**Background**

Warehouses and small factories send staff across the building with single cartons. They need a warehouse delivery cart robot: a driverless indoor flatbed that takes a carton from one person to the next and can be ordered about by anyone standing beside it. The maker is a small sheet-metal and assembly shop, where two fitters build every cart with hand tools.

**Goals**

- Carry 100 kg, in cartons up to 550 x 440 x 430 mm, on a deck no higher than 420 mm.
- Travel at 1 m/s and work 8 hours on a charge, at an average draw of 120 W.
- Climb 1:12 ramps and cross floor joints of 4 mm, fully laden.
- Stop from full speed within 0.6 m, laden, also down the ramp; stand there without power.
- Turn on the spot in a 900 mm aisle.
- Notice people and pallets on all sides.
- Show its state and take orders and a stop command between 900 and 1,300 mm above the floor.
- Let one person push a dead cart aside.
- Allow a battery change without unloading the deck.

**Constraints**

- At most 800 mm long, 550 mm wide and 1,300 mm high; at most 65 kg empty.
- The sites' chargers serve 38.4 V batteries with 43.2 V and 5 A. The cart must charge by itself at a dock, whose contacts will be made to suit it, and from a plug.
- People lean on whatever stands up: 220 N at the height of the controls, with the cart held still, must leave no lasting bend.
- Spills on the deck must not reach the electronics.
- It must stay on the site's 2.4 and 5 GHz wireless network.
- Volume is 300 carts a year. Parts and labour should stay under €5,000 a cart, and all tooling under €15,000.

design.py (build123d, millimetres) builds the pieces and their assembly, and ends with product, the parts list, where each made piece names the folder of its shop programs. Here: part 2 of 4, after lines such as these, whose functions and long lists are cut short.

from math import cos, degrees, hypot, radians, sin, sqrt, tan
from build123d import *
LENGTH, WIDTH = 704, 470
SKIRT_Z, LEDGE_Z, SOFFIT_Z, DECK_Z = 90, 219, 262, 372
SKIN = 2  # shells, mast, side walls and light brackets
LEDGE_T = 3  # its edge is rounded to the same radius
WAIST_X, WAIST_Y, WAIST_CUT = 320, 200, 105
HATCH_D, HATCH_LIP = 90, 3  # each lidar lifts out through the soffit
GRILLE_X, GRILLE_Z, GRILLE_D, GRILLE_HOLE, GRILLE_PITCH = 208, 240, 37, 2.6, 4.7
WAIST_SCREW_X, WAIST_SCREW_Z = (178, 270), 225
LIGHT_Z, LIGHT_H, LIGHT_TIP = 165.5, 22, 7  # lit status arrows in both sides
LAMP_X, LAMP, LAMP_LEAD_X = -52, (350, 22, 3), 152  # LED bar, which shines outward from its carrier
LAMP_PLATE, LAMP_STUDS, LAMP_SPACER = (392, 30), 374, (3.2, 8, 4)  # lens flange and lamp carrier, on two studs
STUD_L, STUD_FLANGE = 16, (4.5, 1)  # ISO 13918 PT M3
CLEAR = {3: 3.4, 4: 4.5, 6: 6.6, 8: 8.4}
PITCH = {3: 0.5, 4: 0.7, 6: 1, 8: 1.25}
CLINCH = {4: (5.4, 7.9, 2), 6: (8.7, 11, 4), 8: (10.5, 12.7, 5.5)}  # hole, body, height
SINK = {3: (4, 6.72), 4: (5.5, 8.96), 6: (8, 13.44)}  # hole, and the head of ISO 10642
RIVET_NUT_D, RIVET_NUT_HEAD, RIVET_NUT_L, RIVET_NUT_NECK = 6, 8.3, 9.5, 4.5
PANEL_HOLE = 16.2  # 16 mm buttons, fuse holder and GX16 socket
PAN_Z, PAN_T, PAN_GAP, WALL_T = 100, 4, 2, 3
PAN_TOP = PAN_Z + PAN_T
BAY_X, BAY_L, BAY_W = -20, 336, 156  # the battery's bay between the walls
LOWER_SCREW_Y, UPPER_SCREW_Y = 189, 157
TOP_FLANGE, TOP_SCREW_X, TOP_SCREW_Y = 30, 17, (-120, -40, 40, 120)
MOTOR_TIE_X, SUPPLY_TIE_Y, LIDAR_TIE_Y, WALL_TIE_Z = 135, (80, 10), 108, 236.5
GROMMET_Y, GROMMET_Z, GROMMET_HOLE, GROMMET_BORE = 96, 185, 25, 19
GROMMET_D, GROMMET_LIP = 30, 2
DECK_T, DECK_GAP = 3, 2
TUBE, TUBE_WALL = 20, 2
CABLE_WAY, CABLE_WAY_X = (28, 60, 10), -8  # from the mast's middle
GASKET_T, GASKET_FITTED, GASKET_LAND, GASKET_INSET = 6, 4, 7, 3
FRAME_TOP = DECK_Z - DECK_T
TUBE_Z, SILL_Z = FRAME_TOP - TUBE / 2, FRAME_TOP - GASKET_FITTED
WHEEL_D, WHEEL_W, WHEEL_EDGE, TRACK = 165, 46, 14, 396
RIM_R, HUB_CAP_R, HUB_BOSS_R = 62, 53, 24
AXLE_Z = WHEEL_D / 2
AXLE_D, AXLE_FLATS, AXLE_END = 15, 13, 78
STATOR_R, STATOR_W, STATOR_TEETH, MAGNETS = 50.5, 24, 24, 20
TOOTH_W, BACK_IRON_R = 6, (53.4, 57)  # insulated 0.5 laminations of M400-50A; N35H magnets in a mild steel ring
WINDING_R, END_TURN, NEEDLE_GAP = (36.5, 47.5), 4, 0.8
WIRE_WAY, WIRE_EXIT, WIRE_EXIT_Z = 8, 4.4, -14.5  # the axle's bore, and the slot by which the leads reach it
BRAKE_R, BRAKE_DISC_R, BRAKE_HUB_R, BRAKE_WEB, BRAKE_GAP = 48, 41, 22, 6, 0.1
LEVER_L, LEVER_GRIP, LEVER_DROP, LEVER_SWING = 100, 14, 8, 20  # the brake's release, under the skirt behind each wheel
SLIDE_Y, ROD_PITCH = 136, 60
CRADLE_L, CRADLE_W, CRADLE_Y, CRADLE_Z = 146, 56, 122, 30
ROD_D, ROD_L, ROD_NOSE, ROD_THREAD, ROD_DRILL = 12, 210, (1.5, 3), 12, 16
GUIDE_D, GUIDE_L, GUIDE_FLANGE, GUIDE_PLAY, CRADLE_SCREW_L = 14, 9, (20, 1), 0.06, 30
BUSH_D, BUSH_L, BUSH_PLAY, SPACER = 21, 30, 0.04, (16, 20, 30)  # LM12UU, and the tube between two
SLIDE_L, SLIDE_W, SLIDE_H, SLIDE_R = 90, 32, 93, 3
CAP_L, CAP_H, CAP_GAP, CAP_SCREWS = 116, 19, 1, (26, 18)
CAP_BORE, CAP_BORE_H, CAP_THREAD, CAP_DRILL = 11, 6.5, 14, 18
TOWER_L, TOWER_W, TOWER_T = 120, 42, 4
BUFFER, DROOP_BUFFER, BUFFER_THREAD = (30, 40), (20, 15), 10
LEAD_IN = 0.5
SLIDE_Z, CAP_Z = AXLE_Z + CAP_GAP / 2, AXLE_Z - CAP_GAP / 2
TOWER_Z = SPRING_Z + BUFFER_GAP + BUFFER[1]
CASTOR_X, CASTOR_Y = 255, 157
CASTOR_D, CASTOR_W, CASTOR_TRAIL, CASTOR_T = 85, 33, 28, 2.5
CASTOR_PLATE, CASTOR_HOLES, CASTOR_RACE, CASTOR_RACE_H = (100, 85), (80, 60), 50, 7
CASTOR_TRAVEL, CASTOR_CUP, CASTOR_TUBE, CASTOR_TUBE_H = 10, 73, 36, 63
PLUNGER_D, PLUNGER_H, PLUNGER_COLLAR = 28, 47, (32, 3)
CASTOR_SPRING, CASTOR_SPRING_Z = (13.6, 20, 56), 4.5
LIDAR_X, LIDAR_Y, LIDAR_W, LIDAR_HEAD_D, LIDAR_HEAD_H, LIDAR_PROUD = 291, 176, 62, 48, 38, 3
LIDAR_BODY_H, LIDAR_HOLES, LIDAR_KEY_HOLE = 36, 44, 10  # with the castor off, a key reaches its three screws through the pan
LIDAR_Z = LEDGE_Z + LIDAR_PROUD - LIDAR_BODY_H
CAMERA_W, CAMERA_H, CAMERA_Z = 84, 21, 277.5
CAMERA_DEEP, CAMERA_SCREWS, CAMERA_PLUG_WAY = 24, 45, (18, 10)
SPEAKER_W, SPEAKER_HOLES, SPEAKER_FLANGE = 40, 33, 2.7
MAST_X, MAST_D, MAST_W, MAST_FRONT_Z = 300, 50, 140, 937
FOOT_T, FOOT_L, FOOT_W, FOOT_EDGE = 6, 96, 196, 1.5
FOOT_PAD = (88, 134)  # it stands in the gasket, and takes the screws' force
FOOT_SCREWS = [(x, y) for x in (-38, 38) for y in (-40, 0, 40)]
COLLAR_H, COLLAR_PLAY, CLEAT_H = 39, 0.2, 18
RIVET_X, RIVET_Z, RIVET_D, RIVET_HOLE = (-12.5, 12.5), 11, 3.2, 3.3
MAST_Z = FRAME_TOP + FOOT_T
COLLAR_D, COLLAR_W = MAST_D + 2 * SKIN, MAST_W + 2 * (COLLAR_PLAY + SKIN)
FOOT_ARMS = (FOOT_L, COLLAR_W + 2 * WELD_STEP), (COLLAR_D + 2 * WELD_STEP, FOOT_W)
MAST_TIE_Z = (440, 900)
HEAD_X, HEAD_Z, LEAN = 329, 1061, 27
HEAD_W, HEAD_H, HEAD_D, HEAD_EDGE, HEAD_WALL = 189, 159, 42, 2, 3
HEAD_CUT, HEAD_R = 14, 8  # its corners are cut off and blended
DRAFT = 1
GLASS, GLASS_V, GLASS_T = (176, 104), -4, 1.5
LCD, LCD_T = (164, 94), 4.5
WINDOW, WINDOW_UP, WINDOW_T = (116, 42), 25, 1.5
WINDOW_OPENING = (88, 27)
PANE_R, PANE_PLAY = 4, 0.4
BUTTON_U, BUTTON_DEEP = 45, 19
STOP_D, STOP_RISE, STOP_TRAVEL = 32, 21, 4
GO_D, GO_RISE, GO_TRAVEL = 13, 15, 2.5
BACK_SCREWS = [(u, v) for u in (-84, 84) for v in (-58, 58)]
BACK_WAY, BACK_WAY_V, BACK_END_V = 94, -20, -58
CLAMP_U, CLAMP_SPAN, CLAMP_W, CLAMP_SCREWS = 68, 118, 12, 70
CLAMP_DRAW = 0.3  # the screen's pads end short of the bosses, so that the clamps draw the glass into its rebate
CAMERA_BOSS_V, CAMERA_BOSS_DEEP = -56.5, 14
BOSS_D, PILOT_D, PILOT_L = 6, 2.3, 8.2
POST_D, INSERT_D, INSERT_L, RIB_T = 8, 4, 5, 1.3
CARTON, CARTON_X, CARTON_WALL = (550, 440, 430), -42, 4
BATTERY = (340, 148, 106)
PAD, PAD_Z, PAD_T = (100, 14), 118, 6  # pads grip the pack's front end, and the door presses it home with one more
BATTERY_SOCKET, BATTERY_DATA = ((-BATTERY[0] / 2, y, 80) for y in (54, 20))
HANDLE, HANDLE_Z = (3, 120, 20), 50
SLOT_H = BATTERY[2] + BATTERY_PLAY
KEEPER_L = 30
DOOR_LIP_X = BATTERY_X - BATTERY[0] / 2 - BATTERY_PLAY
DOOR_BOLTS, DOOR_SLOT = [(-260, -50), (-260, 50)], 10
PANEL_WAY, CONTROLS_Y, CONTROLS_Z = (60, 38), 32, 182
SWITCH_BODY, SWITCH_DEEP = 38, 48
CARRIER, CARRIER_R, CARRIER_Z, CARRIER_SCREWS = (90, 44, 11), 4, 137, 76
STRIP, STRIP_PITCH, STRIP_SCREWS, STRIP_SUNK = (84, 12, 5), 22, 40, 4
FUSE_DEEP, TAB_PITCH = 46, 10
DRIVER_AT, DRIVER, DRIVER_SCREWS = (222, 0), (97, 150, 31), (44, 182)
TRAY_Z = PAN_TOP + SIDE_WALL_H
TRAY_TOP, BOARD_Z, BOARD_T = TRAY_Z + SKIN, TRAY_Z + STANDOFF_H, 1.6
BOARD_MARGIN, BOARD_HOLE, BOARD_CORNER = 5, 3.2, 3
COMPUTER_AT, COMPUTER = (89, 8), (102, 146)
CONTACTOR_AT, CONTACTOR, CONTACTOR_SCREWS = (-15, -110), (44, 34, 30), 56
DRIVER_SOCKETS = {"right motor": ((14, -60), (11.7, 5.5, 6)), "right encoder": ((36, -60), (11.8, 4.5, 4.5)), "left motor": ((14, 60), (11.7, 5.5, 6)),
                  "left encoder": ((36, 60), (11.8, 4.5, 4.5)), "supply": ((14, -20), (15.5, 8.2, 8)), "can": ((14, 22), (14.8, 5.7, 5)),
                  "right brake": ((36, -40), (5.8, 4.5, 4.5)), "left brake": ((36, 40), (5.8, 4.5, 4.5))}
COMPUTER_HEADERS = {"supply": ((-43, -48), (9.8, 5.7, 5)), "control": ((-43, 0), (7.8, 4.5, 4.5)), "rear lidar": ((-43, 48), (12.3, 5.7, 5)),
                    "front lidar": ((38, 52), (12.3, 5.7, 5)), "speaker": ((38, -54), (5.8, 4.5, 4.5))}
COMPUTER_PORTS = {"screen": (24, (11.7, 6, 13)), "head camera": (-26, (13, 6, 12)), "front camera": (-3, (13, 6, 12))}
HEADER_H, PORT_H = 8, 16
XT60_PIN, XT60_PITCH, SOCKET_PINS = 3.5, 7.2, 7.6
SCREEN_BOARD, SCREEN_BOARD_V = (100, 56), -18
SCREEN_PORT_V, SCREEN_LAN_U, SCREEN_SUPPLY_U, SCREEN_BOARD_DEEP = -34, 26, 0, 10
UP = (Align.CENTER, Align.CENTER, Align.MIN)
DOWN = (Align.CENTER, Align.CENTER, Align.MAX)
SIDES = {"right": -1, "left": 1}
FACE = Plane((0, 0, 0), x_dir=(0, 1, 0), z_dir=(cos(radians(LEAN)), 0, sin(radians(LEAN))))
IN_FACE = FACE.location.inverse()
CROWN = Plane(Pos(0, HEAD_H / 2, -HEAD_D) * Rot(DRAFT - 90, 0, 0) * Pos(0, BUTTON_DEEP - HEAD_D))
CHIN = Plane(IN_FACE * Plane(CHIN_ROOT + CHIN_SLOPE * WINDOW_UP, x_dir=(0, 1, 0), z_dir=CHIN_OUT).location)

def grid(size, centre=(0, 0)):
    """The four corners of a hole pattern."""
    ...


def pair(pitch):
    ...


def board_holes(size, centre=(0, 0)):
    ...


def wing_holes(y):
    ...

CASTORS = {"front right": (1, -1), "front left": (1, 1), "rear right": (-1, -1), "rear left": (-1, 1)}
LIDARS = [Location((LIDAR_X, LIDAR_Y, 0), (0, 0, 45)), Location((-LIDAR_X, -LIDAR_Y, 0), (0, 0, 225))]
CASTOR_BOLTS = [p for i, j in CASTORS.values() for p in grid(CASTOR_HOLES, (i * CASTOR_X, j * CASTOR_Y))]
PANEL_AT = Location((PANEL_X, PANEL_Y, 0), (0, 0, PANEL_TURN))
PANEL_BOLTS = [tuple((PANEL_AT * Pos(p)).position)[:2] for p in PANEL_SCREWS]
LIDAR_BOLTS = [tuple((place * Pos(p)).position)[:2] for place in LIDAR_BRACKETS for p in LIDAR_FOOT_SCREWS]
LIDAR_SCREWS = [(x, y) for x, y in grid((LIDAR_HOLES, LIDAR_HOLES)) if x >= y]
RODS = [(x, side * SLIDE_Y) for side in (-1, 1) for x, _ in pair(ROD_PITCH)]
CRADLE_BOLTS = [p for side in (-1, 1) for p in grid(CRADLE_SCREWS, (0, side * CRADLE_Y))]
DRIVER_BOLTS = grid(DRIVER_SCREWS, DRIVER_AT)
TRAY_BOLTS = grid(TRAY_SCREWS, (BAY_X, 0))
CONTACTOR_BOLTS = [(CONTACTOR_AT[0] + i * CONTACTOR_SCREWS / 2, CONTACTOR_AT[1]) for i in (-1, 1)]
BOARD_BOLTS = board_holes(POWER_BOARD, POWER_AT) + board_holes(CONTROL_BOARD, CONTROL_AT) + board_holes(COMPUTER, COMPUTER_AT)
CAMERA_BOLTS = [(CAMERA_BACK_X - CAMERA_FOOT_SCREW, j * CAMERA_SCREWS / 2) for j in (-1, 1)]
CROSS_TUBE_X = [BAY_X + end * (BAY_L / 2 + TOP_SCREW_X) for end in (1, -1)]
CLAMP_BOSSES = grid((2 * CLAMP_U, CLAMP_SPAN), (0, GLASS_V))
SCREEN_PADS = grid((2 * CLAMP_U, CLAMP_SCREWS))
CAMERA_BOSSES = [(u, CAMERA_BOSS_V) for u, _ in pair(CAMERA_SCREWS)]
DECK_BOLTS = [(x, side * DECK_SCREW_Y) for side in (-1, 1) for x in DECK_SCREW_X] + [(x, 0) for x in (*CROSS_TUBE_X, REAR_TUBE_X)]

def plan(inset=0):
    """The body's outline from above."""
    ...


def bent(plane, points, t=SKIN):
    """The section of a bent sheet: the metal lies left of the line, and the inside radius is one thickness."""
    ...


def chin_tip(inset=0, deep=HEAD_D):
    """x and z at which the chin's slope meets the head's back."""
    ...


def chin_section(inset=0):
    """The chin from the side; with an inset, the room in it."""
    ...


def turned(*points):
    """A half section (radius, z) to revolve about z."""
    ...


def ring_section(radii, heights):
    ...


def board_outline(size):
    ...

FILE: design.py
def make_deck():
    """It is notched round the mast's foot, so that it comes off with the mast in place."""
    (long, narrow), (short, wide) = ((a + 2 * DECK_GAP, b + 2 * DECK_GAP) for a, b in FOOT_ARMS)
    with BuildPart() as deck:
        extrude(plan(SKIN + DECK_GAP), DECK_T, dir=(0, 0, 1))
        with BuildSketch() as notch:
            with Locations((MAST_X - long / 2, 0)):
                RectangleRounded(2 * long, narrow, 4, align=(Align.MIN, Align.CENTER))
            with Locations((MAST_X, 0)):
                RectangleRounded(short, wide, 4)
            for x, y in grid((short, narrow), (MAST_X, 0)):
                fillet(notch.vertices().sort_by_distance((x, y, 0))[0], 2)
        extrude(amount=DECK_T, mode=Mode.SUBTRACT)
        with Locations(Plane.XY.offset(DECK_T)), Locations(DECK_BOLTS):
            CounterSinkHole(SINK[4][0] / 2, SINK[4][1] / 2, 2 * DECK_T, 90)
    return deck.part


# ---------------------------------------------------------------- Mast and head


def make_foot_flange(rounded=True):
    with BuildPart() as flange:
        with BuildSketch() as cross:
            for arm in FOOT_ARMS:
                Rectangle(*arm)
            fillet(cross.vertices(), 3)
            with Locations((CABLE_WAY_X, 0)):
                RectangleRounded(*CABLE_WAY, mode=Mode.SUBTRACT)
        extrude(amount=FOOT_T)
        if rounded:
            fillet(flange.faces().sort_by(Axis.Z)[-1].outer_wire().edges(), FOOT_EDGE)
        with Locations(Plane.XY.offset(FOOT_T)), Locations(FOOT_SCREWS):
            CounterSinkHole(SINK[6][0] / 2, SINK[6][1] / 2, 2 * FOOT_T, 90)
    return flange.part


def make_foot_pad():
    with BuildPart() as pad:
        with BuildSketch():
            RectangleRounded(*FOOT_PAD, 3)
            with Locations((CABLE_WAY_X, 0)):
                RectangleRounded(*CABLE_WAY, mode=Mode.SUBTRACT)
            for x, y in FOOT_SCREWS:  # open to the edge
                SlotCenterPoint((2 * x, y), (x, y), CLEAR[6], mode=Mode.SUBTRACT)
        extrude(amount=GASKET_FITTED)
    return pad.part


def make_collar():
    """An open channel, which is laid round the bare mast and welded to it."""
    back, half = -COLLAR_D / 2, COLLAR_W / 2
    with BuildPart() as collar:
        extrude(bent(Plane.XY, [(-back, half), (back, half), (back, -half), (-back, -half)]), COLLAR_H)
        with Locations(Plane.XZ), Locations([(x, RIVET_Z) for x in RIVET_X]):
            Hole(RIVET_HOLE / 2)
    return collar.part


def make_collar_front():
    with BuildPart() as front:
        with BuildSketch():
            Rectangle(COLLAR_W - 2 * SKIN, COLLAR_H, align=(Align.CENTER, Align.MIN))
        extrude(amount=SKIN)
    return front.part


def make_collar_cleat():
    """The low strip behind the collar."""
    with BuildPart() as cleat:
        with BuildSketch():
            Rectangle(COLLAR_W, CLEAT_H, align=(Align.CENTER, Align.MIN))
        extrude(amount=SKIN)
    return cleat.part


def make_mast_channel():
    """The back and both sides; the sides end in the slope that carries the head."""
    x, y = MAST_D / 2, MAST_W / 2
    tip = Vector(chin_tip()) + Vector(HEAD_X - MAST_X, HEAD_Z - MAST_Z)
    land = 2 * SKIN - x  # the slope begins past the bends
    top = tip.Y + (tip.X - land) / tan(radians(LEAN))
    with BuildPart() as mast:
        extrude(bent(Plane.XY, [(MAST_D, y), (-x, y), (-x, -y), (MAST_D, -y)]), top)
        with BuildSketch(Plane.XZ):
            Polygon((x, 0), (MAST_D, 0), (MAST_D, top), (land, top), tip, (x, MAST_FRONT_Z - MAST_Z), align=None)
        extrude(amount=MAST_W, both=True, mode=Mode.SUBTRACT)
        with Locations(Plane.XZ), Locations([(u, RIVET_Z) for u in RIVET_X]):
            Hole(RIVET_HOLE / 2)
    return mast.part


def make_mast_front():
    with BuildPart() as front:
        with BuildSketch():
            Rectangle(MAST_W - 2 * SKIN, MAST_FRONT_Z - MAST_Z, align=(Align.CENTER, Align.MIN))
        extrude(amount=SKIN)
    return front.part


def head_outline(inset=0):
    with BuildSketch() as outline:
        Rectangle(HEAD_W - 2 * inset, HEAD_H - 2 * inset)
        chamfer(outline.vertices(), HEAD_CUT - inset * (2 - sqrt(2)))
        fillet(outline.vertices(), HEAD_R - inset)
    return outline.sketch


def make_head_back():
    with BuildPart() as back:
        with BuildSketch():
            add(head_outline(HEAD_WALL + PANE_PLAY))
            for width, v in ((BACK_WAY, BACK_WAY_V), (MAST_W - 4 * SKIN, BACK_END_V)):  # ways for the cables and the camera
                with Locations((0, v)):
                    RectangleRounded(width, HEAD_H, 6, align=(Align.CENTER, Align.MAX), mode=Mode.SUBTRACT)
        extrude(amount=SKIN)
        with Locations(BACK_SCREWS):
            Hole(CLEAR[3] / 2)
    return back.part


def head_form(inset=0):
    """The head and its chin, drafted toward the face at z = 0; with an inset, the room in them."""
    with BuildPart() as form:
        extrude(IN_FACE * chin_section(inset), MAST_W, both=True)
        with BuildSketch(Plane.XY.offset(-HEAD_D)):
            Rectangle(MAST_W - 2 * inset, 2 * HEAD_H)
        extrude(amount=HEAD_D, taper=DRAFT, mode=Mode.INTERSECT)
        if not inset:
            cheeks = form.faces().sort_by(Axis.X)
            fillet([e for cheek in (cheeks[0], cheeks[-1]) for e in cheek.edges().sort_by(Axis.Y)[:-1] if e.center().Z > HEAD_EDGE - HEAD_D], HEAD_EDGE)
        with BuildSketch(Plane.XY.offset(-HEAD_D)):
            add(head_outline(inset))
        extrude(amount=HEAD_D - inset, taper=DRAFT)
        fillet(form.faces().sort_by(Axis.Z)[-1].edges(), HEAD_EDGE / 2 if inset else HEAD_EDGE)
    return form.part


def pane_seat(plane, pull, pane, deep, opening, beyond=0):
    """The rebate in which a pane lies flush, and the opening behind it; both open out toward the mould's pull."""
    rebate = (pane[0] + 2 * PANE_PLAY, pane[1] + 2 * PANE_PLAY, PANE_R + PANE_PLAY)
    with BuildPart() as seat:
        for way in (plane.z_dir, Vector(pull)):
            for outline, floor, top in ((rebate, deep, beyond), ((*opening, 1), HEAD_WALL, 0)):
                with BuildSketch(plane.offset(-floor)):
                    RectangleRounded(*outline)
                extrude(amount=(floor + top) / plane.z_dir.dot(way), dir=way)
    return seat.part


def make_head_shell(drilled=True):
    post_top = Plane.XY.offset(SKIN - HEAD_D)
    post_h = HEAD_D - SKIN - HEAD_WALL
    with BuildPart() as shell:
        add(head_form())
        add(head_form(HEAD_WALL), mode=Mode.SUBTRACT)
        with BuildSketch(CHIN):  # the slope runs on between the mast's sides
            Trapezoid(MAST_W - 2 * (SKIN + PANE_PLAY), WINDOW_UP - PANE_PLAY, 90 - DRAFT, rotation=180, align=(Align.CENTER, Align.MIN))
        extrude(amount=-HEAD_WALL)
        # Posts for the back, each tied to the wall by a rib and cored under its insert
        for u, v in BACK_SCREWS:
            with BuildSketch(post_top), Locations((u, v)):
                Circle(POST_D / 2)
            extrude(amount=post_h, taper=-0.6 * DRAFT)
            with BuildSketch(post_top), Locations((u, v)):
                Rectangle(POST_D, RIB_T, align=(Align.MIN if u > 0 else Align.MAX, Align.CENTER))
            extrude(amount=post_h, taper=-0.6 * DRAFT)
        with Locations(post_top), Locations(BACK_SCREWS):
            Cylinder(INSERT_D / 2, INSERT_L, align=UP, mode=Mode.SUBTRACT)
            with Locations((0, 0, INSERT_L)):
                Cone(INSERT_D / 2, CLEAR[3] / 2, post_h - INSERT_L, align=UP, mode=Mode.SUBTRACT)
        # Bosses for the screen's clamps and the camera's bracket
        for places, deep in ((CLAMP_BOSSES, SCREEN_BOARD_DEEP), (CAMERA_BOSSES, CAMERA_BOSS_DEEP)):
            with Locations(Plane.XY.offset(-deep)), Locations(places):
                Cone(BOSS_D / 2, BOSS_D / 2 + (deep - HEAD_WALL) * tan(radians(DRAFT)), deep - HEAD_WALL, align=UP)
                Cylinder(PILOT_D / 2, PILOT_L, align=UP, mode=Mode.SUBTRACT)
        add(pane_seat(Plane(Pos(0, GLASS_V)), (0, 0, 1), GLASS, GLASS_T, (LCD[0] + 1, LCD[1] + 1)), mode=Mode.SUBTRACT)
        add(pane_seat(CHIN, (0, -1, 0), WINDOW, WINDOW_T, WINDOW_OPENING), mode=Mode.SUBTRACT)
        if drilled:
            with Locations(Plane.XZ.offset(-HEAD_H / 2)), Locations((0, -BUTTON_DEEP)), Locations(pair(2 * BUTTON_U)):
                Cylinder(PANEL_HOLE / 2, 2 * HEAD_WALL, align=UP, mode=Mode.SUBTRACT)
    return shell.part


def make_window():
    with BuildPart() as window:
        with BuildSketch():
            RectangleRounded(*WINDOW, PANE_R)
        extrude(amount=WINDOW_T)
    return window.part


# ---------------------------------------------------------------- Bought hub motor: z is its axis and points outward

RIM_Z = WHEEL_W / 2
BRAKE_BACK = SLIDE_Y + SLIDE_W / 2 - TRACK / 2
AXLE_SHOULDER = BRAKE_BACK + BRAKE_WEB
POLE_Z, DISC_Z, BRAKE_PLATE_T = -35.5, (-32.5, -30), 2  # the brake as its coil holds it open, with a gap on each side of the disc
PLATE_Z = DISC_Z[1] + BRAKE_GAP, DISC_Z[1] + BRAKE_GAP + BRAKE_PLATE_T
COIL_R, COIL_Z = (29, 38), -42.5
RAMP_H = 0.4
LEVER_Z = DISC_Z[0] - BRAKE_GAP + 0.05, PLATE_Z[0] - RAMP_H - 0.05


def make_tyre():
    with BuildPart() as tyre:
        Cylinder(WHEEL_D / 2, WHEEL_W)
        fillet(tyre.edges().filter_by(GeomType.CIRCLE), WHEEL_EDGE)
        Hole(RIM_R)
    return tyre.part


def make_rotor_bell():
    with BuildPart() as bell:
        Cylinder(RIM_R, WHEEL_W)
        with Locations((0, 0, RIM_Z)):
            Cone(HUB_CAP_R + 2, HUB_CAP_R, 7, align=UP)
            Cylinder(HUB_BOSS_R, 9.5, align=UP)
        fillet(bell.edges().group_by(Axis.Z)[-1], 1.5)
        seat = BACK_IRON_R[1]
        revolve(turned((0, -RIM_Z), (seat, -RIM_Z), (seat, 19), (49, 26), (20, 26), (20, 19), (16, 19), (16, 28), (0, 28)), Axis.Z, mode=Mode.SUBTRACT)
    return bell.part


def make_motor_lid():
    with BuildPart() as lid:
        revolve(turned((14, DISC_Z[0]), (BRAKE_HUB_R, DISC_Z[0]), (BRAKE_HUB_R, -26), (RIM_R, -26), (RIM_R, -RIM_Z), (22, -RIM_Z), (22, -17), (17.5, -17), (17.5, -27), (14, -27)), Axis.Z)
        with Locations((0, 0, -26)), PolarLocations(RIM_R - 3, 6):
            Cylinder(2.75, 1.5, align=DOWN)  # its six screws
    return lid.part


def make_magnet_ring():
    with BuildPart() as ring:
        with BuildSketch():
            Circle(BACK_IRON_R[1])
            Circle(BACK_IRON_R[0], mode=Mode.SUBTRACT)
            with PolarLocations(STATOR_R + 0.6, MAGNETS):
                Rectangle(3.5, 13, align=(Align.MIN, Align.CENTER))
        extrude(amount=STATOR_W / 2 + 1, both=True)
    return ring.part


def make_stator():
    with BuildPart() as stator:
        with BuildSketch():
            Circle(STATOR_R)
            Circle(STATOR_R - 2, mode=Mode.SUBTRACT)
            with PolarLocations(STATOR_R, STATOR_TEETH, 180 / STATOR_TEETH):
                Rectangle(6, 2, mode=Mode.SUBTRACT)
            with PolarLocations(STATOR_R - 1, STATOR_TEETH):
                Rectangle(16, TOOTH_W, align=(Align.MAX, Align.CENTER))
            Circle(36)
            Circle(30, mode=Mode.SUBTRACT)
            with PolarLocations(0, 3):  # the carrier's spokes
                Rectangle(32, 9, align=(Align.MIN, Align.CENTER))
            Circle(14)
        extrude(amount=STATOR_W / 2, both=True)
        Hole(17 / 2)
    return stator.part


def make_winding():
    with BuildPart() as winding:
        root, tip = WINDING_R
        narrow, wide = (r * tan(radians(180 / STATOR_TEETH)) - NEEDLE_GAP / 2 for r in WINDING_R)
        with BuildSketch():  # each coil tapers with its slots
            with PolarLocations(0, STATOR_TEETH):
                Polygon((root, -narrow), (tip, -wide), (tip, wide), (root, narrow), align=None)
        extrude(amount=STATOR_W / 2 + END_TURN, both=True)
        with PolarLocations((root + tip) / 2, STATOR_TEETH):
            Box(tip - root, TOOTH_W, STATOR_W, mode=Mode.SUBTRACT)
        revolve(turned((35, 13), (38, 13), (38, 15), (35, 15)), Axis.Z)  # the links between the coils
    return winding.part


def make_motor_axle():
    with BuildPart() as axle:
        r = AXLE_D / 2
        revolve(turned((0, 27), (r, 27), (r, 19), (8.5, 19), (8.5, AXLE_SHOULDER), (r, AXLE_SHOULDER), (r, -AXLE_END), (0, -AXLE_END)), Axis.Z)
        with Locations((0, 0, AXLE_SHOULDER)), GridLocations(0, AXLE_FLATS + 4, 1, 2):
            Box(AXLE_D, 4, AXLE_END, align=DOWN, mode=Mode.SUBTRACT)
        with Locations((0, 0, WIRE_EXIT_Z)):  # the wires' way, potted at the axle's end
            Cylinder(WIRE_WAY / 2, AXLE_END - 17.5, align=DOWN, mode=Mode.SUBTRACT)
        with BuildSketch(Plane.YZ):
            with Locations((0, WIRE_EXIT_Z)):
                SlotOverall(WIRE_WAY, WIRE_EXIT)
        extrude(amount=AXLE_D, mode=Mode.SUBTRACT)
    return axle.part


def make_brake_magnet():
    """It sits on the axle's flats, and carries the fixed friction plate on three posts."""
    with BuildPart() as magnet:
        inner = BRAKE_HUB_R + 2
        revolve(turned((0, BRAKE_BACK), (BRAKE_R, BRAKE_BACK), (BRAKE_R, POLE_Z), (inner, POLE_Z), (inner, AXLE_SHOULDER), (0, AXLE_SHOULDER)), Axis.Z)
        add(make_brake_coil(), mode=Mode.SUBTRACT)
        with BuildSketch(Plane.XY.offset(BRAKE_BACK)):
            Circle(AXLE_D / 2)
            Rectangle(AXLE_D, AXLE_FLATS, mode=Mode.INTERSECT)
        extrude(amount=BRAKE_WEB, mode=Mode.SUBTRACT)
        with Locations((0, 0, POLE_Z)), PolarLocations(BRAKE_R - 3.5, 3):
            Cylinder(2.5, PLATE_Z[0] - POLE_Z, align=UP)
        revolve(ring_section((inner, BRAKE_R), PLATE_Z), Axis.Z)
        for side in (-1, 1):  # ramps for the release lever, which is fitted either way
            with Locations((0, 0, PLATE_Z[0])), PolarLocations(BRAKE_R - 3.5, 3, 60 + side * (LEVER_DROP + LEVER_SWING)):
                Cone(1.5, 3, RAMP_H, align=DOWN)
    return magnet.part


def make_brake_lever():
    """Pressed down, its three noses ride up the ramps and stay on their flat tops, and hold the armature off the disc without power."""
    low, high = LEVER_Z
    with BuildPart() as lever:
        revolve(ring_section((BRAKE_R + 0.05, BRAKE_R + 4), (low, PLATE_Z[1])), Axis.Z)
        with BuildSketch(Plane.XY.offset(low)):
            with PolarLocations(BRAKE_R + 2, 3, 60):
                Rectangle(8, 6, align=(Align.MAX, Align.CENTER))
            with Locations((-LEVER_L, 0)):
                Rectangle(LEVER_L - BRAKE_R - 2, 12, align=(Align.MIN, Align.CENTER))
        extrude(amount=high - low)
        with Locations((-LEVER_L, 0, high)):
            Cylinder(LEVER_GRIP / 2, LEVER_GRIP, align=DOWN)
        fillet(lever.edges().group_by(Axis.Z)[0], 3)
    return lever.part


def make_brake_coil():
    with BuildPart() as coil:
        revolve(ring_section(COIL_R, (COIL_Z, POLE_Z)), Axis.Z)
    return coil.part


def make_brake_armature():
    with BuildPart() as armature:
        revolve(ring_section((BRAKE_HUB_R + 2, BRAKE_R), (POLE_Z, DISC_Z[0] - BRAKE_GAP)), Axis.Z)
        with Locations((0, 0, POLE_Z)), PolarLocations(BRAKE_R - 3.5, 3):
            Hole(2.6)
    return armature.part


def make_brake_disc():
    with BuildPart() as disc:  # it floats on splines of the lid's hub
        revolve(ring_section((BRAKE_HUB_R, BRAKE_DISC_R), DISC_Z), Axis.Z)
    return disc.part


def make_ring(bore, outside, width):
    """A sealed bearing, a lip seal or a sleeve."""
    with BuildPart() as ring:
        Cylinder(outside / 2, width, align=UP)
        Hole(bore / 2)
    return ring.part


def make_encoder():
    with BuildPart() as encoder:
        Cylinder(33, BOARD_T, align=DOWN)
        Hole(15)
        with Locations((19, 0, -BOARD_T)):
            Box(6, 6, 2, align=DOWN)
    return encoder.part


# ---------------------------------------------------------------- Bought sprung castor: the plate's top at z = 0, the wheel trailing at -x

CASTOR_AXLE = Location((-CASTOR_TRAIL, 0, CASTOR_D / 2 - PAN_Z), (90, 0, 0))
CROWN_Z = -CASTOR_T - CASTOR_RACE_H


def make_castor_plate():
    """The swivel head rises into its cup, and the tube on that guides the plunger."""
    with BuildPart() as plate:
        with BuildSketch():
            RectangleRounded(*CASTOR_PLATE, 6)
        extrude(amount=-CASTOR_T)
        with Locations(grid(CASTOR_HOLES)):
            Hole(CLEAR[8] / 2)
        for d, h in ((CASTOR_CUP, CASTOR_TRAVEL), (CASTOR_TUBE, CASTOR_TUBE_H)):
            Cylinder(d / 2, h, align=UP)
            fillet(plate.edges().group_by(Axis.Z)[-1], CASTOR_T)
        cup, guide, room = CASTOR_CUP / 2 - CASTOR_T, PLUNGER_D / 2 + 0.04, PLUNGER_COLLAR[0] / 2 + 0.2
        stop, top = CASTOR_TRAVEL - CASTOR_T, CASTOR_TUBE_H - CASTOR_T
        revolve(turned((0, -CASTOR_T), (cup, -CASTOR_T), (cup, stop), (guide, stop), (guide, PLUNGER_H), (room, PLUNGER_H), (room, top), (0, top)), Axis.Z, mode=Mode.SUBTRACT)
    return plate.part


def make_castor_plunger():
    under = CROWN_Z - CASTOR_T - 0.1
    with BuildPart() as plunger:  # with the upper race and the riveted king pin
        revolve(turned((0, -CASTOR_T), (18, -CASTOR_T), (23, -6), (5, -6), (5, under), (7.5, under), (6, under - 2), (0, under - 2)), Axis.Z)
        with Locations((0, 0, PLUNGER_H)):
            Cylinder(PLUNGER_D / 2, PLUNGER_H + CASTOR_T, align=DOWN)
            Cylinder(PLUNGER_COLLAR[0] / 2, PLUNGER_COLLAR[1], align=UP)
        with Locations((0, 0, CASTOR_SPRING_Z)):
            Cylinder(CASTOR_SPRING[1] / 2 + 0.5, CASTOR_TUBE_H, align=UP, mode=Mode.SUBTRACT)
    return plunger.part


def make_castor_fork():
    half, z, r = CASTOR_W / 2 + 1.5 + CASTOR_T, CASTOR_D / 2 - PAN_Z, CASTOR_RACE / 2
    with BuildPart() as fork:
        extrude(bent(Plane.YZ, [(half, -PAN_Z), (half, CROWN_Z), (-half, CROWN_Z), (-half, -PAN_Z)], CASTOR_T), CASTOR_D, both=True)
        with BuildSketch(Plane.XZ) as cheek:
            Polygon((-CASTOR_TRAIL - 11, z - 10), (-CASTOR_TRAIL + 10, z - 10), (r + 6, CROWN_Z - 14), (r, CROWN_Z - 6), (r, CROWN_Z),
                    (-r, CROWN_Z), (-r, CROWN_Z - 6), (-r - 9, CROWN_Z - 11), align=None)
            fillet(cheek.vertices().group_by(Axis.Y)[0], 9)
        extrude(amount=CASTOR_D, both=True, mode=Mode.INTERSECT)
        with Locations((0, 0, CROWN_Z)):
            Cone(r, r - 2, 3.45, align=UP)  # lower race
            Hole(5.1, CASTOR_RACE_H)
        with Locations(CASTOR_AXLE):
            Cylinder(4, 2 * half + 9)
        for side in (-1, 1):  # the bolt's head and its nut
            with BuildSketch(Plane(CASTOR_AXLE).offset(side * half)):
                RegularPolygon(6.5, 6, major_radius=False)
            extrude(amount=side * 4)
    return fork.part


def make_castor_wheel():
    with BuildPart() as wheel:
        Cylinder(CASTOR_D / 2, CASTOR_W)
        fillet(wheel.edges().filter_by(GeomType.CIRCLE), 9)
        Cylinder(9, CASTOR_W + 2.6)
        Hole(4.05)
    return wheel.part


# ---------------------------------------------------------------- Bought electrics


def make_battery():
    with BuildPart() as battery:
        Box(*BATTERY, align=UP)
        fillet(battery.edges(), 5)
        with Locations(BATTERY_SOCKET):
            Box(16, 16, 8.7, mode=Mode.SUBTRACT)  # XT60
            with Locations((4.5, 0, 0)), GridLocations(0, XT60_PITCH, 1, 2):
                Cylinder(XT60_PIN / 2, 8, rotation=(0, 90, 0))
        with Locations(BATTERY_DATA):
            Box(12, 7.4, 7.4, mode=Mode.SUBTRACT)  # Micro-Fit 2x2
        with Locations((-BATTERY[0] / 2, 0, HANDLE_Z)):  # a strap to pull it by
            Box(*HANDLE, align=(Align.MAX, Align.CENTER, Align.CENTER))
            Box(HANDLE[0], HANDLE[1] - 2 * HANDLE[2], HANDLE[2], mode=Mode.SUBTRACT)
    return battery.part


def make_servo_driver():
    with BuildPart() as driver:
        Box(DRIVER_SCREWS[0] + 12, DRIVER_SCREWS[1] + 12, SKIN, align=UP)
        Box(*DRIVER, align=UP)
        with Locations(grid(DRIVER_SCREWS)):
            Hole(CLEAR[4] / 2)
        with Locations((-22, 0, DRIVER[2])), GridLocations(7, 0, 7, 1):
            Box(4, DRIVER[1], 8, align=DOWN, mode=Mode.SUBTRACT)  # cooling ribs
        for at, (w, t, deep) in DRIVER_SOCKETS.values():
            with Locations((*at, DRIVER[2])):
                Box(t + 0.5, w + 0.5, deep, align=DOWN, mode=Mode.SUBTRACT)
        with Locations((*DRIVER_SOCKETS["supply"][0], DRIVER[2] - 0.5)), GridLocations(0, XT60_PITCH, 1, 2):
            Cylinder(XT60_PIN / 2, 8, align=DOWN)
    return driver.part


def make_computer():
    with BuildPart() as computer:
        extrude(board_outline(COMPUTER), BOARD_T)
        for at, (w, t, deep) in COMPUTER_HEADERS.values():
            with Locations((*at, BOARD_T + HEADER_H)):
                Box(t + 2.5, w + 2.5, HEADER_H, align=DOWN)
                Box(t + 0.5, w + 0.5, deep, align=DOWN, mode=Mode.SUBTRACT)
        for y, (w, t, deep) in COMPUTER_PORTS.values():
            with Locations(Plane((COMPUTER[0] / 2, y, BOARD_T + PORT_H / 2), x_dir=(0, 1, 0), z_dir=(1, 0, 0))):
                Box(w + 2.5, PORT_H, deep + 4, align=DOWN)
                Box(w + 0.5, t + 0.5, deep, align=DOWN, mode=Mode.SUBTRACT)
    return computer.part


def make_computer_cooler():
    with BuildPart() as cooler:
        Box(60, 84, 20, align=UP)
        with Locations((0, 0, 4)), GridLocations(6, 0, 9, 1):
            Box(4, 84, 16, align=UP, mode=Mode.SUBTRACT)
        with BuildSketch(Plane.XY.offset(20)):  # its fan
            RectangleRounded(50, 50, 4)
            Circle(23, mode=Mode.SUBTRACT)
            with PolarLocations(0, 7):
                Rectangle(24, 4, align=(Align.MIN, Align.CENTER))
            Circle(11)
        extrude(amount=10)
    return cooler.part


def make_contactor():
    with BuildPart() as contactor:
        Box(*CONTACTOR, align=UP)
        fillet(contactor.edges().filter_by(Axis.Z), 4)
        Box(CONTACTOR_SCREWS + 12, 16, SKIN, align=UP)
        with GridLocations(CONTACTOR_SCREWS, 0, 2, 1):
            Hole(CLEAR[4] / 2)
        with Locations((0, -6, CONTACTOR[2])), GridLocations(24, 0, 2, 1):
            Box(0.8, 6.3, 8, align=UP)  # 6.3 mm tabs
        with Locations((0, 11, CONTACTOR[2])):
            Box(7.8, 6.2, 5, align=DOWN, mode=Mode.SUBTRACT)  # the coil's socket
    return contactor.part


def make_fuse_holder():
    """Its flange and the fuse's cap lie outside the panel, and the nut behind."""
    with BuildPart() as holder:
        revolve(turned((0, 8 - FUSE_DEEP), (7.5, 8 - FUSE_DEEP), (7.5, -10), (8, -10), (8, 0), (10, 0), (10, 2), (7, 2), (7, 10), (0, 10)), Axis.Z)
        with Locations((0, 0, -FUSE_DEEP)), GridLocations(0, TAB_PITCH, 1, 2):
            Box(6.3, 0.8, 8, align=UP)
    return holder.part


def make_main_switch():
    with BuildPart() as switch:
        with Locations((0, 0, -WALL_T)):
            Box(SWITCH_BODY, SWITCH_BODY, SWITCH_DEEP - WALL_T - 8, align=DOWN)
            Cylinder(22 / 2, WALL_T + 4, align=UP)
            Box(3, 12.6, 2, align=(Align.CENTER, Align.MIN, Align.MIN))  # its key
        with Locations((0, 0, 4)):
            Hole(3.05, 12)
        with Locations((0, 0, -4)):
            Cylinder(5.05, 2.1, mode=Mode.SUBTRACT)  # holds the knob's collar
        with Locations((0, 0, -SWITCH_DEEP)), GridLocations(0, TAB_PITCH, 1, 2):
            Box(6.3, 0.8, 8, align=UP)
    return switch.part

def make_switch_knob():
    with BuildPart() as knob:
        with Locations((0, 0, 4.05)):
            Cylinder(10.5, 2, align=UP)
            Box(6, 20, 8, align=UP)
            Cylinder(3, 11, align=DOWN)
        with Locations((0, 0, -4)):
            Cylinder(5, 2)
        fillet(knob.edges().group_by(Axis.Z)[-1], 1.5)
    return knob.part


def make_charge_socket():
    """GX16: its flange lies behind the panel, and the nut in front."""
    with BuildPart() as socket:
        revolve(turned((0, -7.5), (8, -7.5), (8, -2.5), (9.5, -2.5), (9.5, 0), (8, 0), (8, 11.5), (6.6, 11.5), (6.6, 0), (0, 0)), Axis.Z)
        with Locations((0, 0, -12)), PolarLocations(SOCKET_PINS / 2, 3):
            Cylinder(1, 20, align=UP)
    return socket.part


def make_panel_nut(d, flats):
    with BuildPart() as nut:
        with BuildSketch():
            RegularPolygon(flats / 2, 6, major_radius=False)
        extrude(amount=-3)
        Hole(d / 2)
    return nut.part


def make_button_body(collar, tabs):
    with BuildPart() as body:
        Cylinder(10, collar, align=UP)
        fillet(body.edges().group_by(Axis.Z)[-1], 1.2)
        Cylinder(16 / 2, 26, align=DOWN)
        with Locations((0, 0, collar)):
            Hole(GO_D / 2 + 0.05, 10)
        with Locations((0, 0, -26)), GridLocations(7, 7, 2, tabs // 2):
            Box(2.8, 0.5, 6, align=DOWN)
    return body.part


def make_stop_mushroom():
    with BuildPart() as head:
        with Locations((0, 0, STOP_RISE)):
            Cylinder(STOP_D / 2, 12, align=DOWN)
        fillet(head.edges().group_by(Axis.Z)[-1], 9)
        with Locations((0, 0, STOP_TRAVEL - 5)):
            Cylinder(GO_D / 2, 13, align=UP)
    return head.part


def make_service_cap():
    with BuildPart() as cap:
        with Locations((0, 0, GO_TRAVEL)):
            Cylinder(GO_D / 2, GO_RISE - GO_TRAVEL, align=UP)
        fillet(cap.edges().group_by(Axis.Z)[-1], 3)
    return cap.part


def make_lidar():
    with BuildPart() as lidar:
        with BuildSketch():
            RectangleRounded(LIDAR_W, LIDAR_W, 3)
        extrude(amount=LIDAR_BODY_H)
        with Locations((0, 0, LIDAR_BODY_H)):
            Cone(LIDAR_HEAD_D / 2 + 1, LIDAR_HEAD_D / 2 - 1.5, LIDAR_HEAD_H, align=UP)
        fillet(lidar.edges().group_by(Axis.Z)[-1], 3)
        with Locations(LIDAR_SCREWS):
            Hole(3 / 2, 6)
        with Locations((-LIDAR_W / 2, 0, 14)):
            Box(10, 12.8, 6.2, mode=Mode.SUBTRACT)  # socket
    return lidar.part


def make_depth_camera():
    with BuildPart() as camera:
        with BuildSketch():
            SlotOverall(CAMERA_W, CAMERA_H)
        extrude(amount=-CAMERA_DEEP)
        with GridLocations(22, 0, 3, 1):
            CounterSinkHole(3, 5, 2, 120)  # two lenses and the projector
        with Locations((0, 0, -CAMERA_DEEP)):
            Box(9, 3.4, 13, mode=Mode.SUBTRACT)  # USB-C
            with GridLocations(CAMERA_SCREWS, 0, 2, 1):
                Hole(3 / 2, 6)
    return camera.part


def make_touchscreen():
    with BuildPart() as screen:
        with BuildSketch():
            RectangleRounded(*GLASS, PANE_R)
        extrude(amount=-GLASS_T)
        Box(*LCD, GLASS_T + LCD_T, align=DOWN)
        with Locations((0, 0, CLAMP_DRAW - SCREEN_BOARD_DEEP)), Locations(SCREEN_PADS):  # tapped pads for the clamps
            Box(CLAMP_W, 16, 5, align=UP)
            Hole(3 / 2, 5)
        with Locations((0, SCREEN_BOARD_V - GLASS_V, -SCREEN_BOARD_DEEP)), Locations(board_holes(SCREEN_BOARD)):  # posts for its board
            Cylinder(3, 5, align=UP)
            Hole(3 / 2, 5.5)
    return screen.part


def make_screen_board():
    with BuildPart() as board:
        with Locations((0, SCREEN_BOARD_V)):
            Box(*SCREEN_BOARD, BOARD_T, align=DOWN)
            with Locations(board_holes(SCREEN_BOARD)):
                Hole(BOARD_HOLE / 2)
            with Locations((-8, 10)):
                Box(28, 24, 5, align=DOWN)  # processor and radio under their shield
        for u, high, (w, t, deep) in ((SCREEN_LAN_U, 15, (11.7, 6, 13)), (SCREEN_SUPPLY_U, 9, (7.3, 5.7, 5))):
            with Locations((u, SCREEN_PORT_V, -high)):
                Box(w + 2.5, t + 2.5, high, align=UP)
                Box(w + 0.5, t + 0.5, deep, align=UP, mode=Mode.SUBTRACT)
    return board.part


def make_aerial():
    with BuildPart() as aerial:
        Box(0.8, 44, 14)
    return aerial.part


def make_speaker():
    with BuildPart() as speaker:
        with BuildSketch():
            RectangleRounded(SPEAKER_W, SPEAKER_W, 3.5)
        extrude(amount=-SPEAKER_FLANGE)
        revolve(turned((0, 0), (19, 0), (13, -9), (13, -17), (0, -17)), Axis.Z)
        revolve(turned((0, 0), (16.5, 0), (6, -5), (0, -3)), Axis.Z, mode=Mode.SUBTRACT)  # the cone
        with Locations(grid((SPEAKER_HOLES, SPEAKER_HOLES))):
            Hole(BOARD_HOLE / 2)
    return speaker.part


def make_light_bar():
    """Its adhesive back lies at z = 0, and it shines along z."""
    with BuildPart() as bar:
        Box(*LAMP, align=UP)
        chamfer(bar.edges().group_by(Axis.Z)[-1], 0.8)
    return bar.part


def make_carton():
    with BuildPart() as carton:
        Box(*CARTON, align=UP)
        with Locations((0, 0, CARTON_WALL)):
            Box(*(size - 2 * CARTON_WALL for size in CARTON), align=UP, mode=Mode.SUBTRACT)
    return carton.part


# ---------------------------------------------------------------- Standard parts

KEY = {3: 2, 4: 2.5, 6: 4, 8: 5}
BUTTON_HEAD = {3: (5.7, 1.65), 4: (7.6, 2.2), 6: (10.5, 3.3), 8: (14, 4.4)}
BUTTON_FLANGE = {4: (9.4, 0.8), 6: (13.6, 1.2)}  # ISO 7380-2


def hex_socket(z, key):
    with BuildSketch(Plane.XY.offset(z)) as socket:
        RegularPolygon(key / 2, 6, major_radius=False)
    return socket.sketch


def make_button_screw(d, length):
    head, h = BUTTON_HEAD[d]
    with BuildPart() as screw:
        Cylinder(head / 2, h, align=UP)
        fillet(screw.edges().group_by(Axis.Z)[-1], 0.8 * h)
        Cylinder(d / 2, length, align=DOWN)
        extrude(hex_socket(h, KEY[d]), -0.6 * h, mode=Mode.SUBTRACT)
    return screw.part


def make_flanged_screw(d, length):
    flange, h = BUTTON_FLANGE[d]
    with BuildPart() as screw:
        add(make_button_screw(d, length))
        Cylinder(flange / 2, h, align=UP)
    return screw.part


def make_cap_screw(length):
    with BuildPart() as screw:
        Cylinder(10 / 2, 6, align=UP)
        Cylinder(6 / 2, length, align=DOWN)
        extrude(hex_socket(6, 5), -3.3, mode=Mode.SUBTRACT)
    return screw.part


def make_sunk_screw(d, length):
    head = SINK[d][1]
    with BuildPart() as screw:
        Cone(d / 2, head / 2, (head - d) / 2, align=DOWN)
        Cylinder(d / 2, length, align=DOWN)
        extrude(hex_socket(0, KEY[d]), -0.45 * d, mode=Mode.SUBTRACT)
    return screw.part


def make_tapping_screw():
    with BuildPart() as screw:
        Cylinder(5.6 / 2, 2.2, align=UP)
        fillet(screw.edges().group_by(Axis.Z)[-1], 1)
        Cylinder(2.9 / 2, 9.5, align=DOWN)
        with Locations((0, 0, 2.2)), PolarLocations(0, 2, angular_range=180):
            Box(3, 0.7, 1.4, align=DOWN, mode=Mode.SUBTRACT)
    return screw.part


def make_clinch_nut(d):
    shank, body, h = CLINCH[d]
    with BuildPart() as nut:
        Cylinder(body / 2, h, align=UP)
        Cylinder(shank / 2, 0.9, align=DOWN)
        Hole(d / 2)
    return nut.part


def make_rivet_nut():
    with BuildPart() as nut:
        Cone(RIVET_NUT_D / 2, RIVET_NUT_HEAD / 2, (RIVET_NUT_HEAD - RIVET_NUT_D) / 2, align=DOWN)
        Cylinder(RIVET_NUT_D / 2, RIVET_NUT_L, align=DOWN)
        CounterBoreHole(4 / 2, 4.7 / 2, RIVET_NUT_NECK)
    return nut.part


def make_blind_rivet():
    r, grip = RIVET_D / 2, 2 * SKIN + COLLAR_PLAY
    with BuildPart() as rivet:
        revolve(turned((0, 0.4), (1, 0.4), (1, 1.3), (2.2, 1.1), (3.35, 0.45), (3.35, 0), (r, 0), (r, -grip), (2.3, -grip), (r, -grip - 4), (0, -grip - 4)), Axis.Z)
    return rivet.part


def make_insert():
    with BuildPart() as insert:
        Cylinder(INSERT_D / 2, INSERT_L, align=DOWN)
        Hole(3 / 2)
    return insert.part


def make_ball_bush():
    with BuildPart() as bush:
        Cylinder(BUSH_D / 2, BUSH_L, align=UP)
        chamfer(bush.edges().filter_by(GeomType.CIRCLE), LEAD_IN)
        with Locations(Rot(180, 0, 0), Pos(0, 0, BUSH_L)):
            CounterBoreHole((ROD_D + BUSH_PLAY) / 2, 8.7, 0.6)  # its seals lie a little inside the sleeve
    return bush.part


def make_guide_bush():
    with BuildPart() as bush:
        Cylinder(GUIDE_D / 2, GUIDE_L - GUIDE_FLANGE[1], align=DOWN)
        chamfer(bush.edges().sort_by(Axis.Z)[0], LEAD_IN)
        Cylinder(GUIDE_FLANGE[0] / 2, GUIDE_FLANGE[1], align=UP)  # the spring's seat
        Hole((ROD_D + GUIDE_PLAY) / 2)
    return bush.part


def make_weld_stud():
    with BuildPart() as stud:
        Cylinder(STUD_FLANGE[0] / 2, STUD_FLANGE[1], align=UP)
        Cylinder(3 / 2, STUD_L, align=UP)
    return stud.part


def make_lock_nut():
    with BuildPart() as nut:
        extrude(hex_socket(0, 5.5), 2.4)
        Cylinder(5.4 / 2, 4, align=UP)
        Hole(3 / 2)
    return nut.part


def make_buffer():
    with BuildPart() as buffer:
        Cylinder(BUFFER[0] / 2, BUFFER[1], align=DOWN)
        Hole(8 / 2, BUFFER_THREAD)
    return buffer.part


def make_droop_buffer():
    with BuildPart() as buffer:
        Cylinder(DROOP_BUFFER[0] / 2, DROOP_BUFFER[1], align=DOWN)
        Cylinder(6 / 2, BUFFER_THREAD, align=UP)
    return buffer.part


def make_blanking_grommet():
    r, lip, top = HATCH_D / 2, HATCH_D / 2 + HATCH_LIP, SKIN + GROMMET_LIP
    with BuildPart() as grommet:
        revolve(turned((0, 0), (r - HATCH_LIP, 0), (r - HATCH_LIP, -1), (r, -1), (lip, 0), (r, 0), (r, SKIN), (lip, SKIN), (lip, top),
                       (r - HATCH_LIP, top), (r - HATCH_LIP, SKIN), (0, SKIN)), Axis.Z)
    return grommet.part


def make_grommet():
    with BuildPart() as grommet:
        with Locations((0, 0, GROMMET_LIP / 2), (0, 0, -WALL_T - GROMMET_LIP / 2)):
            Cylinder(GROMMET_D / 2, GROMMET_LIP)
        fillet(grommet.edges(), 0.4 * GROMMET_LIP)
        Cylinder(GROMMET_HOLE / 2, WALL_T, align=DOWN)
        Hole(GROMMET_BORE / 2)
        fillet(grommet.edges().filter_by(GeomType.CIRCLE).filter_by(lambda e: abs(e.radius - GROMMET_BORE / 2) < 0.01), 0.2 * GROMMET_LIP)
    return grommet.part


def make_tie_mount():
    with BuildPart() as mount:
        Box(19, 19, 1.5, align=UP)
        Box(9, 6, 5, align=UP)
        with Locations((0, 0, 1.5)):
            Box(5, 6, 2, align=UP, mode=Mode.SUBTRACT)
    return mount.part


# ---------------------------------------------------------------- Places

FLIP = Rot(180, 0, 0)
ON_FACE = Pos(HEAD_X, 0, HEAD_Z) * FACE.location
ON_CHIN, ON_CROWN = ON_FACE * CHIN.location, ON_FACE * CROWN.location
STOP_AT, GO_AT = ON_CROWN * Pos(-BUTTON_U, 0), ON_CROWN * Pos(BUTTON_U, 0)
FORWARD, REARWARD = Plane.YZ.location, Plane((0, 0, 0), x_dir=(0, -1, 0), z_dir=(-1, 0, 0)).location
SWITCH_AT, FUSE_AT, SOCKET_AT = (PANEL_AT * Pos(0, side * CONTROLS_Y, CONTROLS_Z) * REARWARD for side in (-1, 0, 1))
CARRIER_AT = PANEL_AT * Pos(0, 0, CARRIER_Z) * REARWARD
CAMERAS = [Pos(LENGTH / 2, 0, CAMERA_Z) * FORWARD, ON_CHIN * Pos(0, 0, -HEAD_WALL)]
SWIVELS = [Location((i * CASTOR_X, j * CASTOR_Y, PAN_Z), (0, 0, 90 + 90 * i)) for i, j in CASTORS.values()]
CROSS_WALLS = [Location((BAY_X + end * BAY_L / 2, 0, PAN_TOP), (0, 0, 90 - 90 * end)) for end in (1, -1)]
END_WALLS, CROSS_TUBES = ["Cross wall-1", "Rear wall-1"], ["Cross tube-1", "Cross tube-2", "Rear tube-1"]
SLIDES = [(0, side * SLIDE_Y) for side in (-1, 1)]


def sideways(side, x, y, z):
    """A place whose z points out to that side."""
    return Pos(x, side * y, z) * Rot(-90 * side, 0, 0)


def facing_up(points, z, on=Location()):
    return [on * Pos(x, y, z) for x, y in points]


def facing_down(points, z, on=Location()):
    return [place * FLIP for place in facing_up(points, z, on)]


WHEELS = [sideways(side, 0, TRACK / 2, AXLE_Z) for side in (-1, 1)]
PADS = {"Cross wall-1": Pos(BAY_X + BAY_L / 2, 0, PAD_Z) * FORWARD,
        **{f"Side wall-{k}": sideways(side, BAY_X + BAY_L / 2 - PAD[1] - PAD[0] / 2, BAY_W / 2, PAD_Z) for k, side in enumerate((-1, 1), 1)},
        "Battery keeper-1": CROSS_WALLS[0] * Pos(-KEEPER_L / 2, 0, SLOT_H) * Rot(0, 0, 90),
        "Battery door-1": Pos(DOOR_LIP_X, 0, PAD_Z) * REARWARD}
ARROWS = [sideways(side, LAMP_X, WIDTH / 2 - SKIN, LIGHT_Z) for side in (-1, 1)]  # on the band's inner face
LAMPS = [place * Pos(0, 0, -SKIN - LAMP_SPACER[2]) for place in ARROWS]
SPEAKER_AT = sideways(-1, GRILLE_X, WAIST_Y - SKIN - PAN_T, GRILLE_Z)
AERIALS = [ON_FACE * Pos(side * (HEAD_W / 2 - HEAD_WALL), 0, -HEAD_D) * Rot(0, -side * DRAFT, 0) * Pos(-side * 0.4, 0, 18) for side in (-1, 1)]
TIE_MOUNTS = [*[sideways(side, MOTOR_TIE_X, BAY_W / 2 + SKIN, GROMMET_Z) for side in (-1, 1)],
              *[Pos(MAST_X - MAST_D / 2 + SKIN, 0, z) * Rot(0, 90, 0) for z in MAST_TIE_Z],
              Pos(BAY_X + BAY_L / 2 + WALL_T, LIDAR_TIE_Y, WALL_TIE_Z) * Rot(0, 90, 0),
              *[Pos(BAY_X - BAY_L / 2 - WALL_T, y, WALL_TIE_Z) * REARWARD for y in SUPPLY_TIE_Y]]


def on_studs(deep):
    return {name: facing_down(pair(LAMP_STUDS), -deep, place) for name, place in zip(SIDES, ARROWS)}


def wing_nuts(half):
    return facing_down(wing_holes(LOWER_SCREW_Y)[half], LEDGE_Z - LEDGE_T - WALL_T) + facing_down(wing_holes(UPPER_SCREW_Y)[half], SOFFIT_Z - WALL_T)


# Each kind of fastener: nuts by the copy that they are pressed into, screws by what they hold.
# Every screw in metal goes in with medium threadlocker, but for the four in the head's inserts: it cracks ABS, so they have a nylon patch.
# The axle caps' screws are tightened crosswise to 4 N m and no more, because they squeeze a hollow axle.
FASTENERS = {
    "Clinch nut M8": {"Base pan-1": facing_up(CASTOR_BOLTS, PAN_TOP)},
    "Clinch nut M6": {
        "Base pan-1": facing_up(CRADLE_BOLTS, PAN_TOP),
        "Battery door-1": facing_up(DOOR_BOLTS, PAN_TOP + SKIN),
        "Rear panel-1": facing_up(PANEL_BOLTS, PAN_TOP + WALL_T),
        **{wall: facing_down([(x, y) for y in TOP_SCREW_Y], TUBE_Z - TUBE / 2 - WALL_T) for wall, x in zip(END_WALLS, CROSS_TUBE_X)}},
    "Clinch nut M4": {
        "Base pan-1": facing_down(LIDAR_BOLTS + DRIVER_BOLTS, PAN_Z),
        "Side wall-1": facing_down(TRAY_BOLTS[::2], TRAY_Z - SKIN),
        "Side wall-2": facing_down(TRAY_BOLTS[1::2], TRAY_Z - SKIN),
        "Cross wall-1": wing_nuts(slice(4, 8)),
        "Rear wall-1": wing_nuts(slice(0, 4)),
        "Tray-1": facing_down(CONTACTOR_BOLTS, TRAY_Z),
        "Soffit-1": facing_down(CAMERA_BOLTS, SOFFIT_Z)},
    "Standoff": {"Tray-1": facing_up(BOARD_BOLTS, TRAY_Z)},
    "Insert": {"Head shell-1": facing_down(BACK_SCREWS, SKIN - HEAD_D, ON_FACE)},
    "Rivet nut": {"Side rail-1": facing_up(DECK_BOLTS[:4], FRAME_TOP), "Side rail-2": facing_up(DECK_BOLTS[4:8], FRAME_TOP),
                  **{tube: facing_up([bolt], FRAME_TOP) for tube, bolt in zip(CROSS_TUBES, DECK_BOLTS[8:])}},
    "Guide bush": {"Spring tower-1": facing_down(RODS[:2], TOWER_Z), "Spring tower-2": facing_down(RODS[2:], TOWER_Z)},
    "Weld stud": on_studs(0),
    "Lamp spacer": on_studs(SKIN),
    "Lamp nut": on_studs(2 * SKIN + LAMP_SPACER[2]),
    "Button screw M8": {"castors": facing_down(CASTOR_BOLTS, PAN_Z - CASTOR_T), "buffers": facing_up(SLIDES, TOWER_Z + TOWER_T)},
    "Button screw M6": {
        "right cradle": facing_down(RODS[:2], CRADLE_Z),
        "left cradle": facing_down(RODS[2:], CRADLE_Z),
        "door": facing_down(DOOR_BOLTS, PAN_Z),
        "rear panel": facing_down(PANEL_BOLTS, PAN_Z),
        "deck frame": facing_up([(x, y) for x in CROSS_TUBE_X for y in TOP_SCREW_Y], TUBE_Z - TUBE / 2 + TUBE_WALL)},
    "Button screw M4": {
        "pan": facing_up(LIDAR_BOLTS + DRIVER_BOLTS, PAN_TOP + SKIN),
        "contactor": facing_up(CONTACTOR_BOLTS, TRAY_TOP + SKIN),
        "tray": facing_up(TRAY_BOLTS, TRAY_TOP),
        "front camera": facing_up(CAMERA_BOLTS, SOFFIT_Z + 2 * SKIN)},
    "Flanged screw M6": {"cradles": facing_down(CRADLE_BOLTS, PAN_Z - WALL_T)},
    "Flanged screw M4": {
        "lower shell": facing_up(wing_holes(LOWER_SCREW_Y), LEDGE_Z),
        "upper shell": facing_up(wing_holes(UPPER_SCREW_Y), SOFFIT_Z + SKIN)},
    "Blind rivet": {"collar": [sideways(side, MAST_X + x, COLLAR_W / 2, MAST_Z + RIVET_Z) for side in (-1, 1) for x in RIVET_X]},
    "Long screw M4": {
        "strips": facing_down(grid((STRIP_SCREWS, STRIP_PITCH)), 0, CARRIER_AT),
        "carrier": facing_down(pair(CARRIER_SCREWS), -WALL_T, CARRIER_AT)},
    "Button screw M3": {
        "boards": facing_up(BOARD_BOLTS, BOARD_Z + BOARD_T),
        **{f"lidar {k}": facing_down(LIDAR_SCREWS, LIDAR_Z - SKIN, place) for k, place in enumerate(LIDARS, 1)},
        **{f"camera {k}": facing_down(pair(CAMERA_SCREWS), -CAMERA_DEEP - SKIN, place) for k, place in enumerate(CAMERAS, 1)},
        "speaker": facing_down(grid((SPEAKER_HOLES, SPEAKER_HOLES)), -SPEAKER_FLANGE, SPEAKER_AT),
        "screen board": facing_down(board_holes(SCREEN_BOARD, (0, SCREEN_BOARD_V)), -SCREEN_BOARD_DEEP - BOARD_T, ON_FACE),
        "clamps": facing_down(SCREEN_PADS, -SCREEN_BOARD_DEEP - SKIN, ON_FACE * Pos(0, GLASS_V)),
        "head": facing_down(BACK_SCREWS, -HEAD_D, ON_FACE)},
    "Cap screw": {name: facing_down(grid(CAP_SCREWS, slide), CAP_Z - CAP_H + CAP_BORE_H) for name, slide in zip(SIDES, SLIDES)},
    "Deck screw": {"deck": facing_up(DECK_BOLTS, DECK_Z)},
    "Foot screw": {"foot": facing_up(FOOT_SCREWS, MAST_Z, Pos(MAST_X, 0))},
    "Waist screw": {"speaker plate": [sideways(-1, x, WAIST_Y, WAIST_SCREW_Z) for x in WAIST_SCREW_X]},
    "Tapping screw": {
        "clamps": facing_down(CLAMP_BOSSES, -SCREEN_BOARD_DEEP - SKIN, ON_FACE),
        "head camera": facing_down(CAMERA_BOSSES, -CAMERA_BOSS_DEEP - SKIN, ON_FACE)},
}


def at(places, piece):
    return [place * piece for place in places]


def fitted(kind, piece):
    return at([place for places in FASTENERS[kind].values() for place in places], piece)


# ---------------------------------------------------------------- Words for the product's description

ABOVE, BELOW, AHEAD, ASTERN = [0, 0, 1], [0, 0, -1], [1, 0, 0], [-1, 0, 0]


def spot(place, x=0, y=0, z=0):
    return [round(v, 3) for v in (place * Pos(x, y, z)).position]


def heading(place, x=0, y=0, z=1):
    return [round(v, 6) + 0 for v in (place * Pos(x, y, z)).position - place.position]


def copies(piece, count, first=1):
    return [f"{piece}-{k}" for k in range(first, first + count)]


def named(kind, use):
    """The names and places of the fasteners of one use."""
    every = [(key, place) for key, places in FASTENERS[kind].items() for place in places]
    return [(f"{kind}-{k}", place) for k, (key, place) in enumerate(every, 1) if key == use]


def put(names, way=None, travel=40):
    step = {"put": [names] if isinstance(names, str) else names}
    return {**step, "from": way, "travel": travel} if way else step


def drive_in(kind, use, travel=22):
    """Steps that bring fasteners in along their axes."""
    ways = {}
    for name, place in named(kind, use):
        ways.setdefault(tuple(heading(place)), []).append(name)
    return [put(names, list(way), travel) for way, names in ways.items()]


def press_nuts(host):
    return [step for kind in ("Clinch nut M8", "Clinch nut M6", "Clinch nut M4") for step in drive_in(kind, host, 8)]


def group(name, *steps):
    return {"group": name, "steps": list(steps)}


def thread(d, start, end, male=False, pitch=None):
    return {"male": male, "d": d, "pitch": pitch or PITCH[d], "from": list(start), "to": list(end)}


def tapped(d, points, top, bottom):
    return [thread(d, (x, y, top), (x, y, bottom)) for x, y in points]


def made(material, finish, *names):
    return {name: {"folder": name.lower().replace(" ", "_"), "material": material, "finish": finish} for name in names}


def bought(name, material, finish, grams, **more):
    return {"bought": name, "material": material, "finish": finish, "grams": grams, **more}
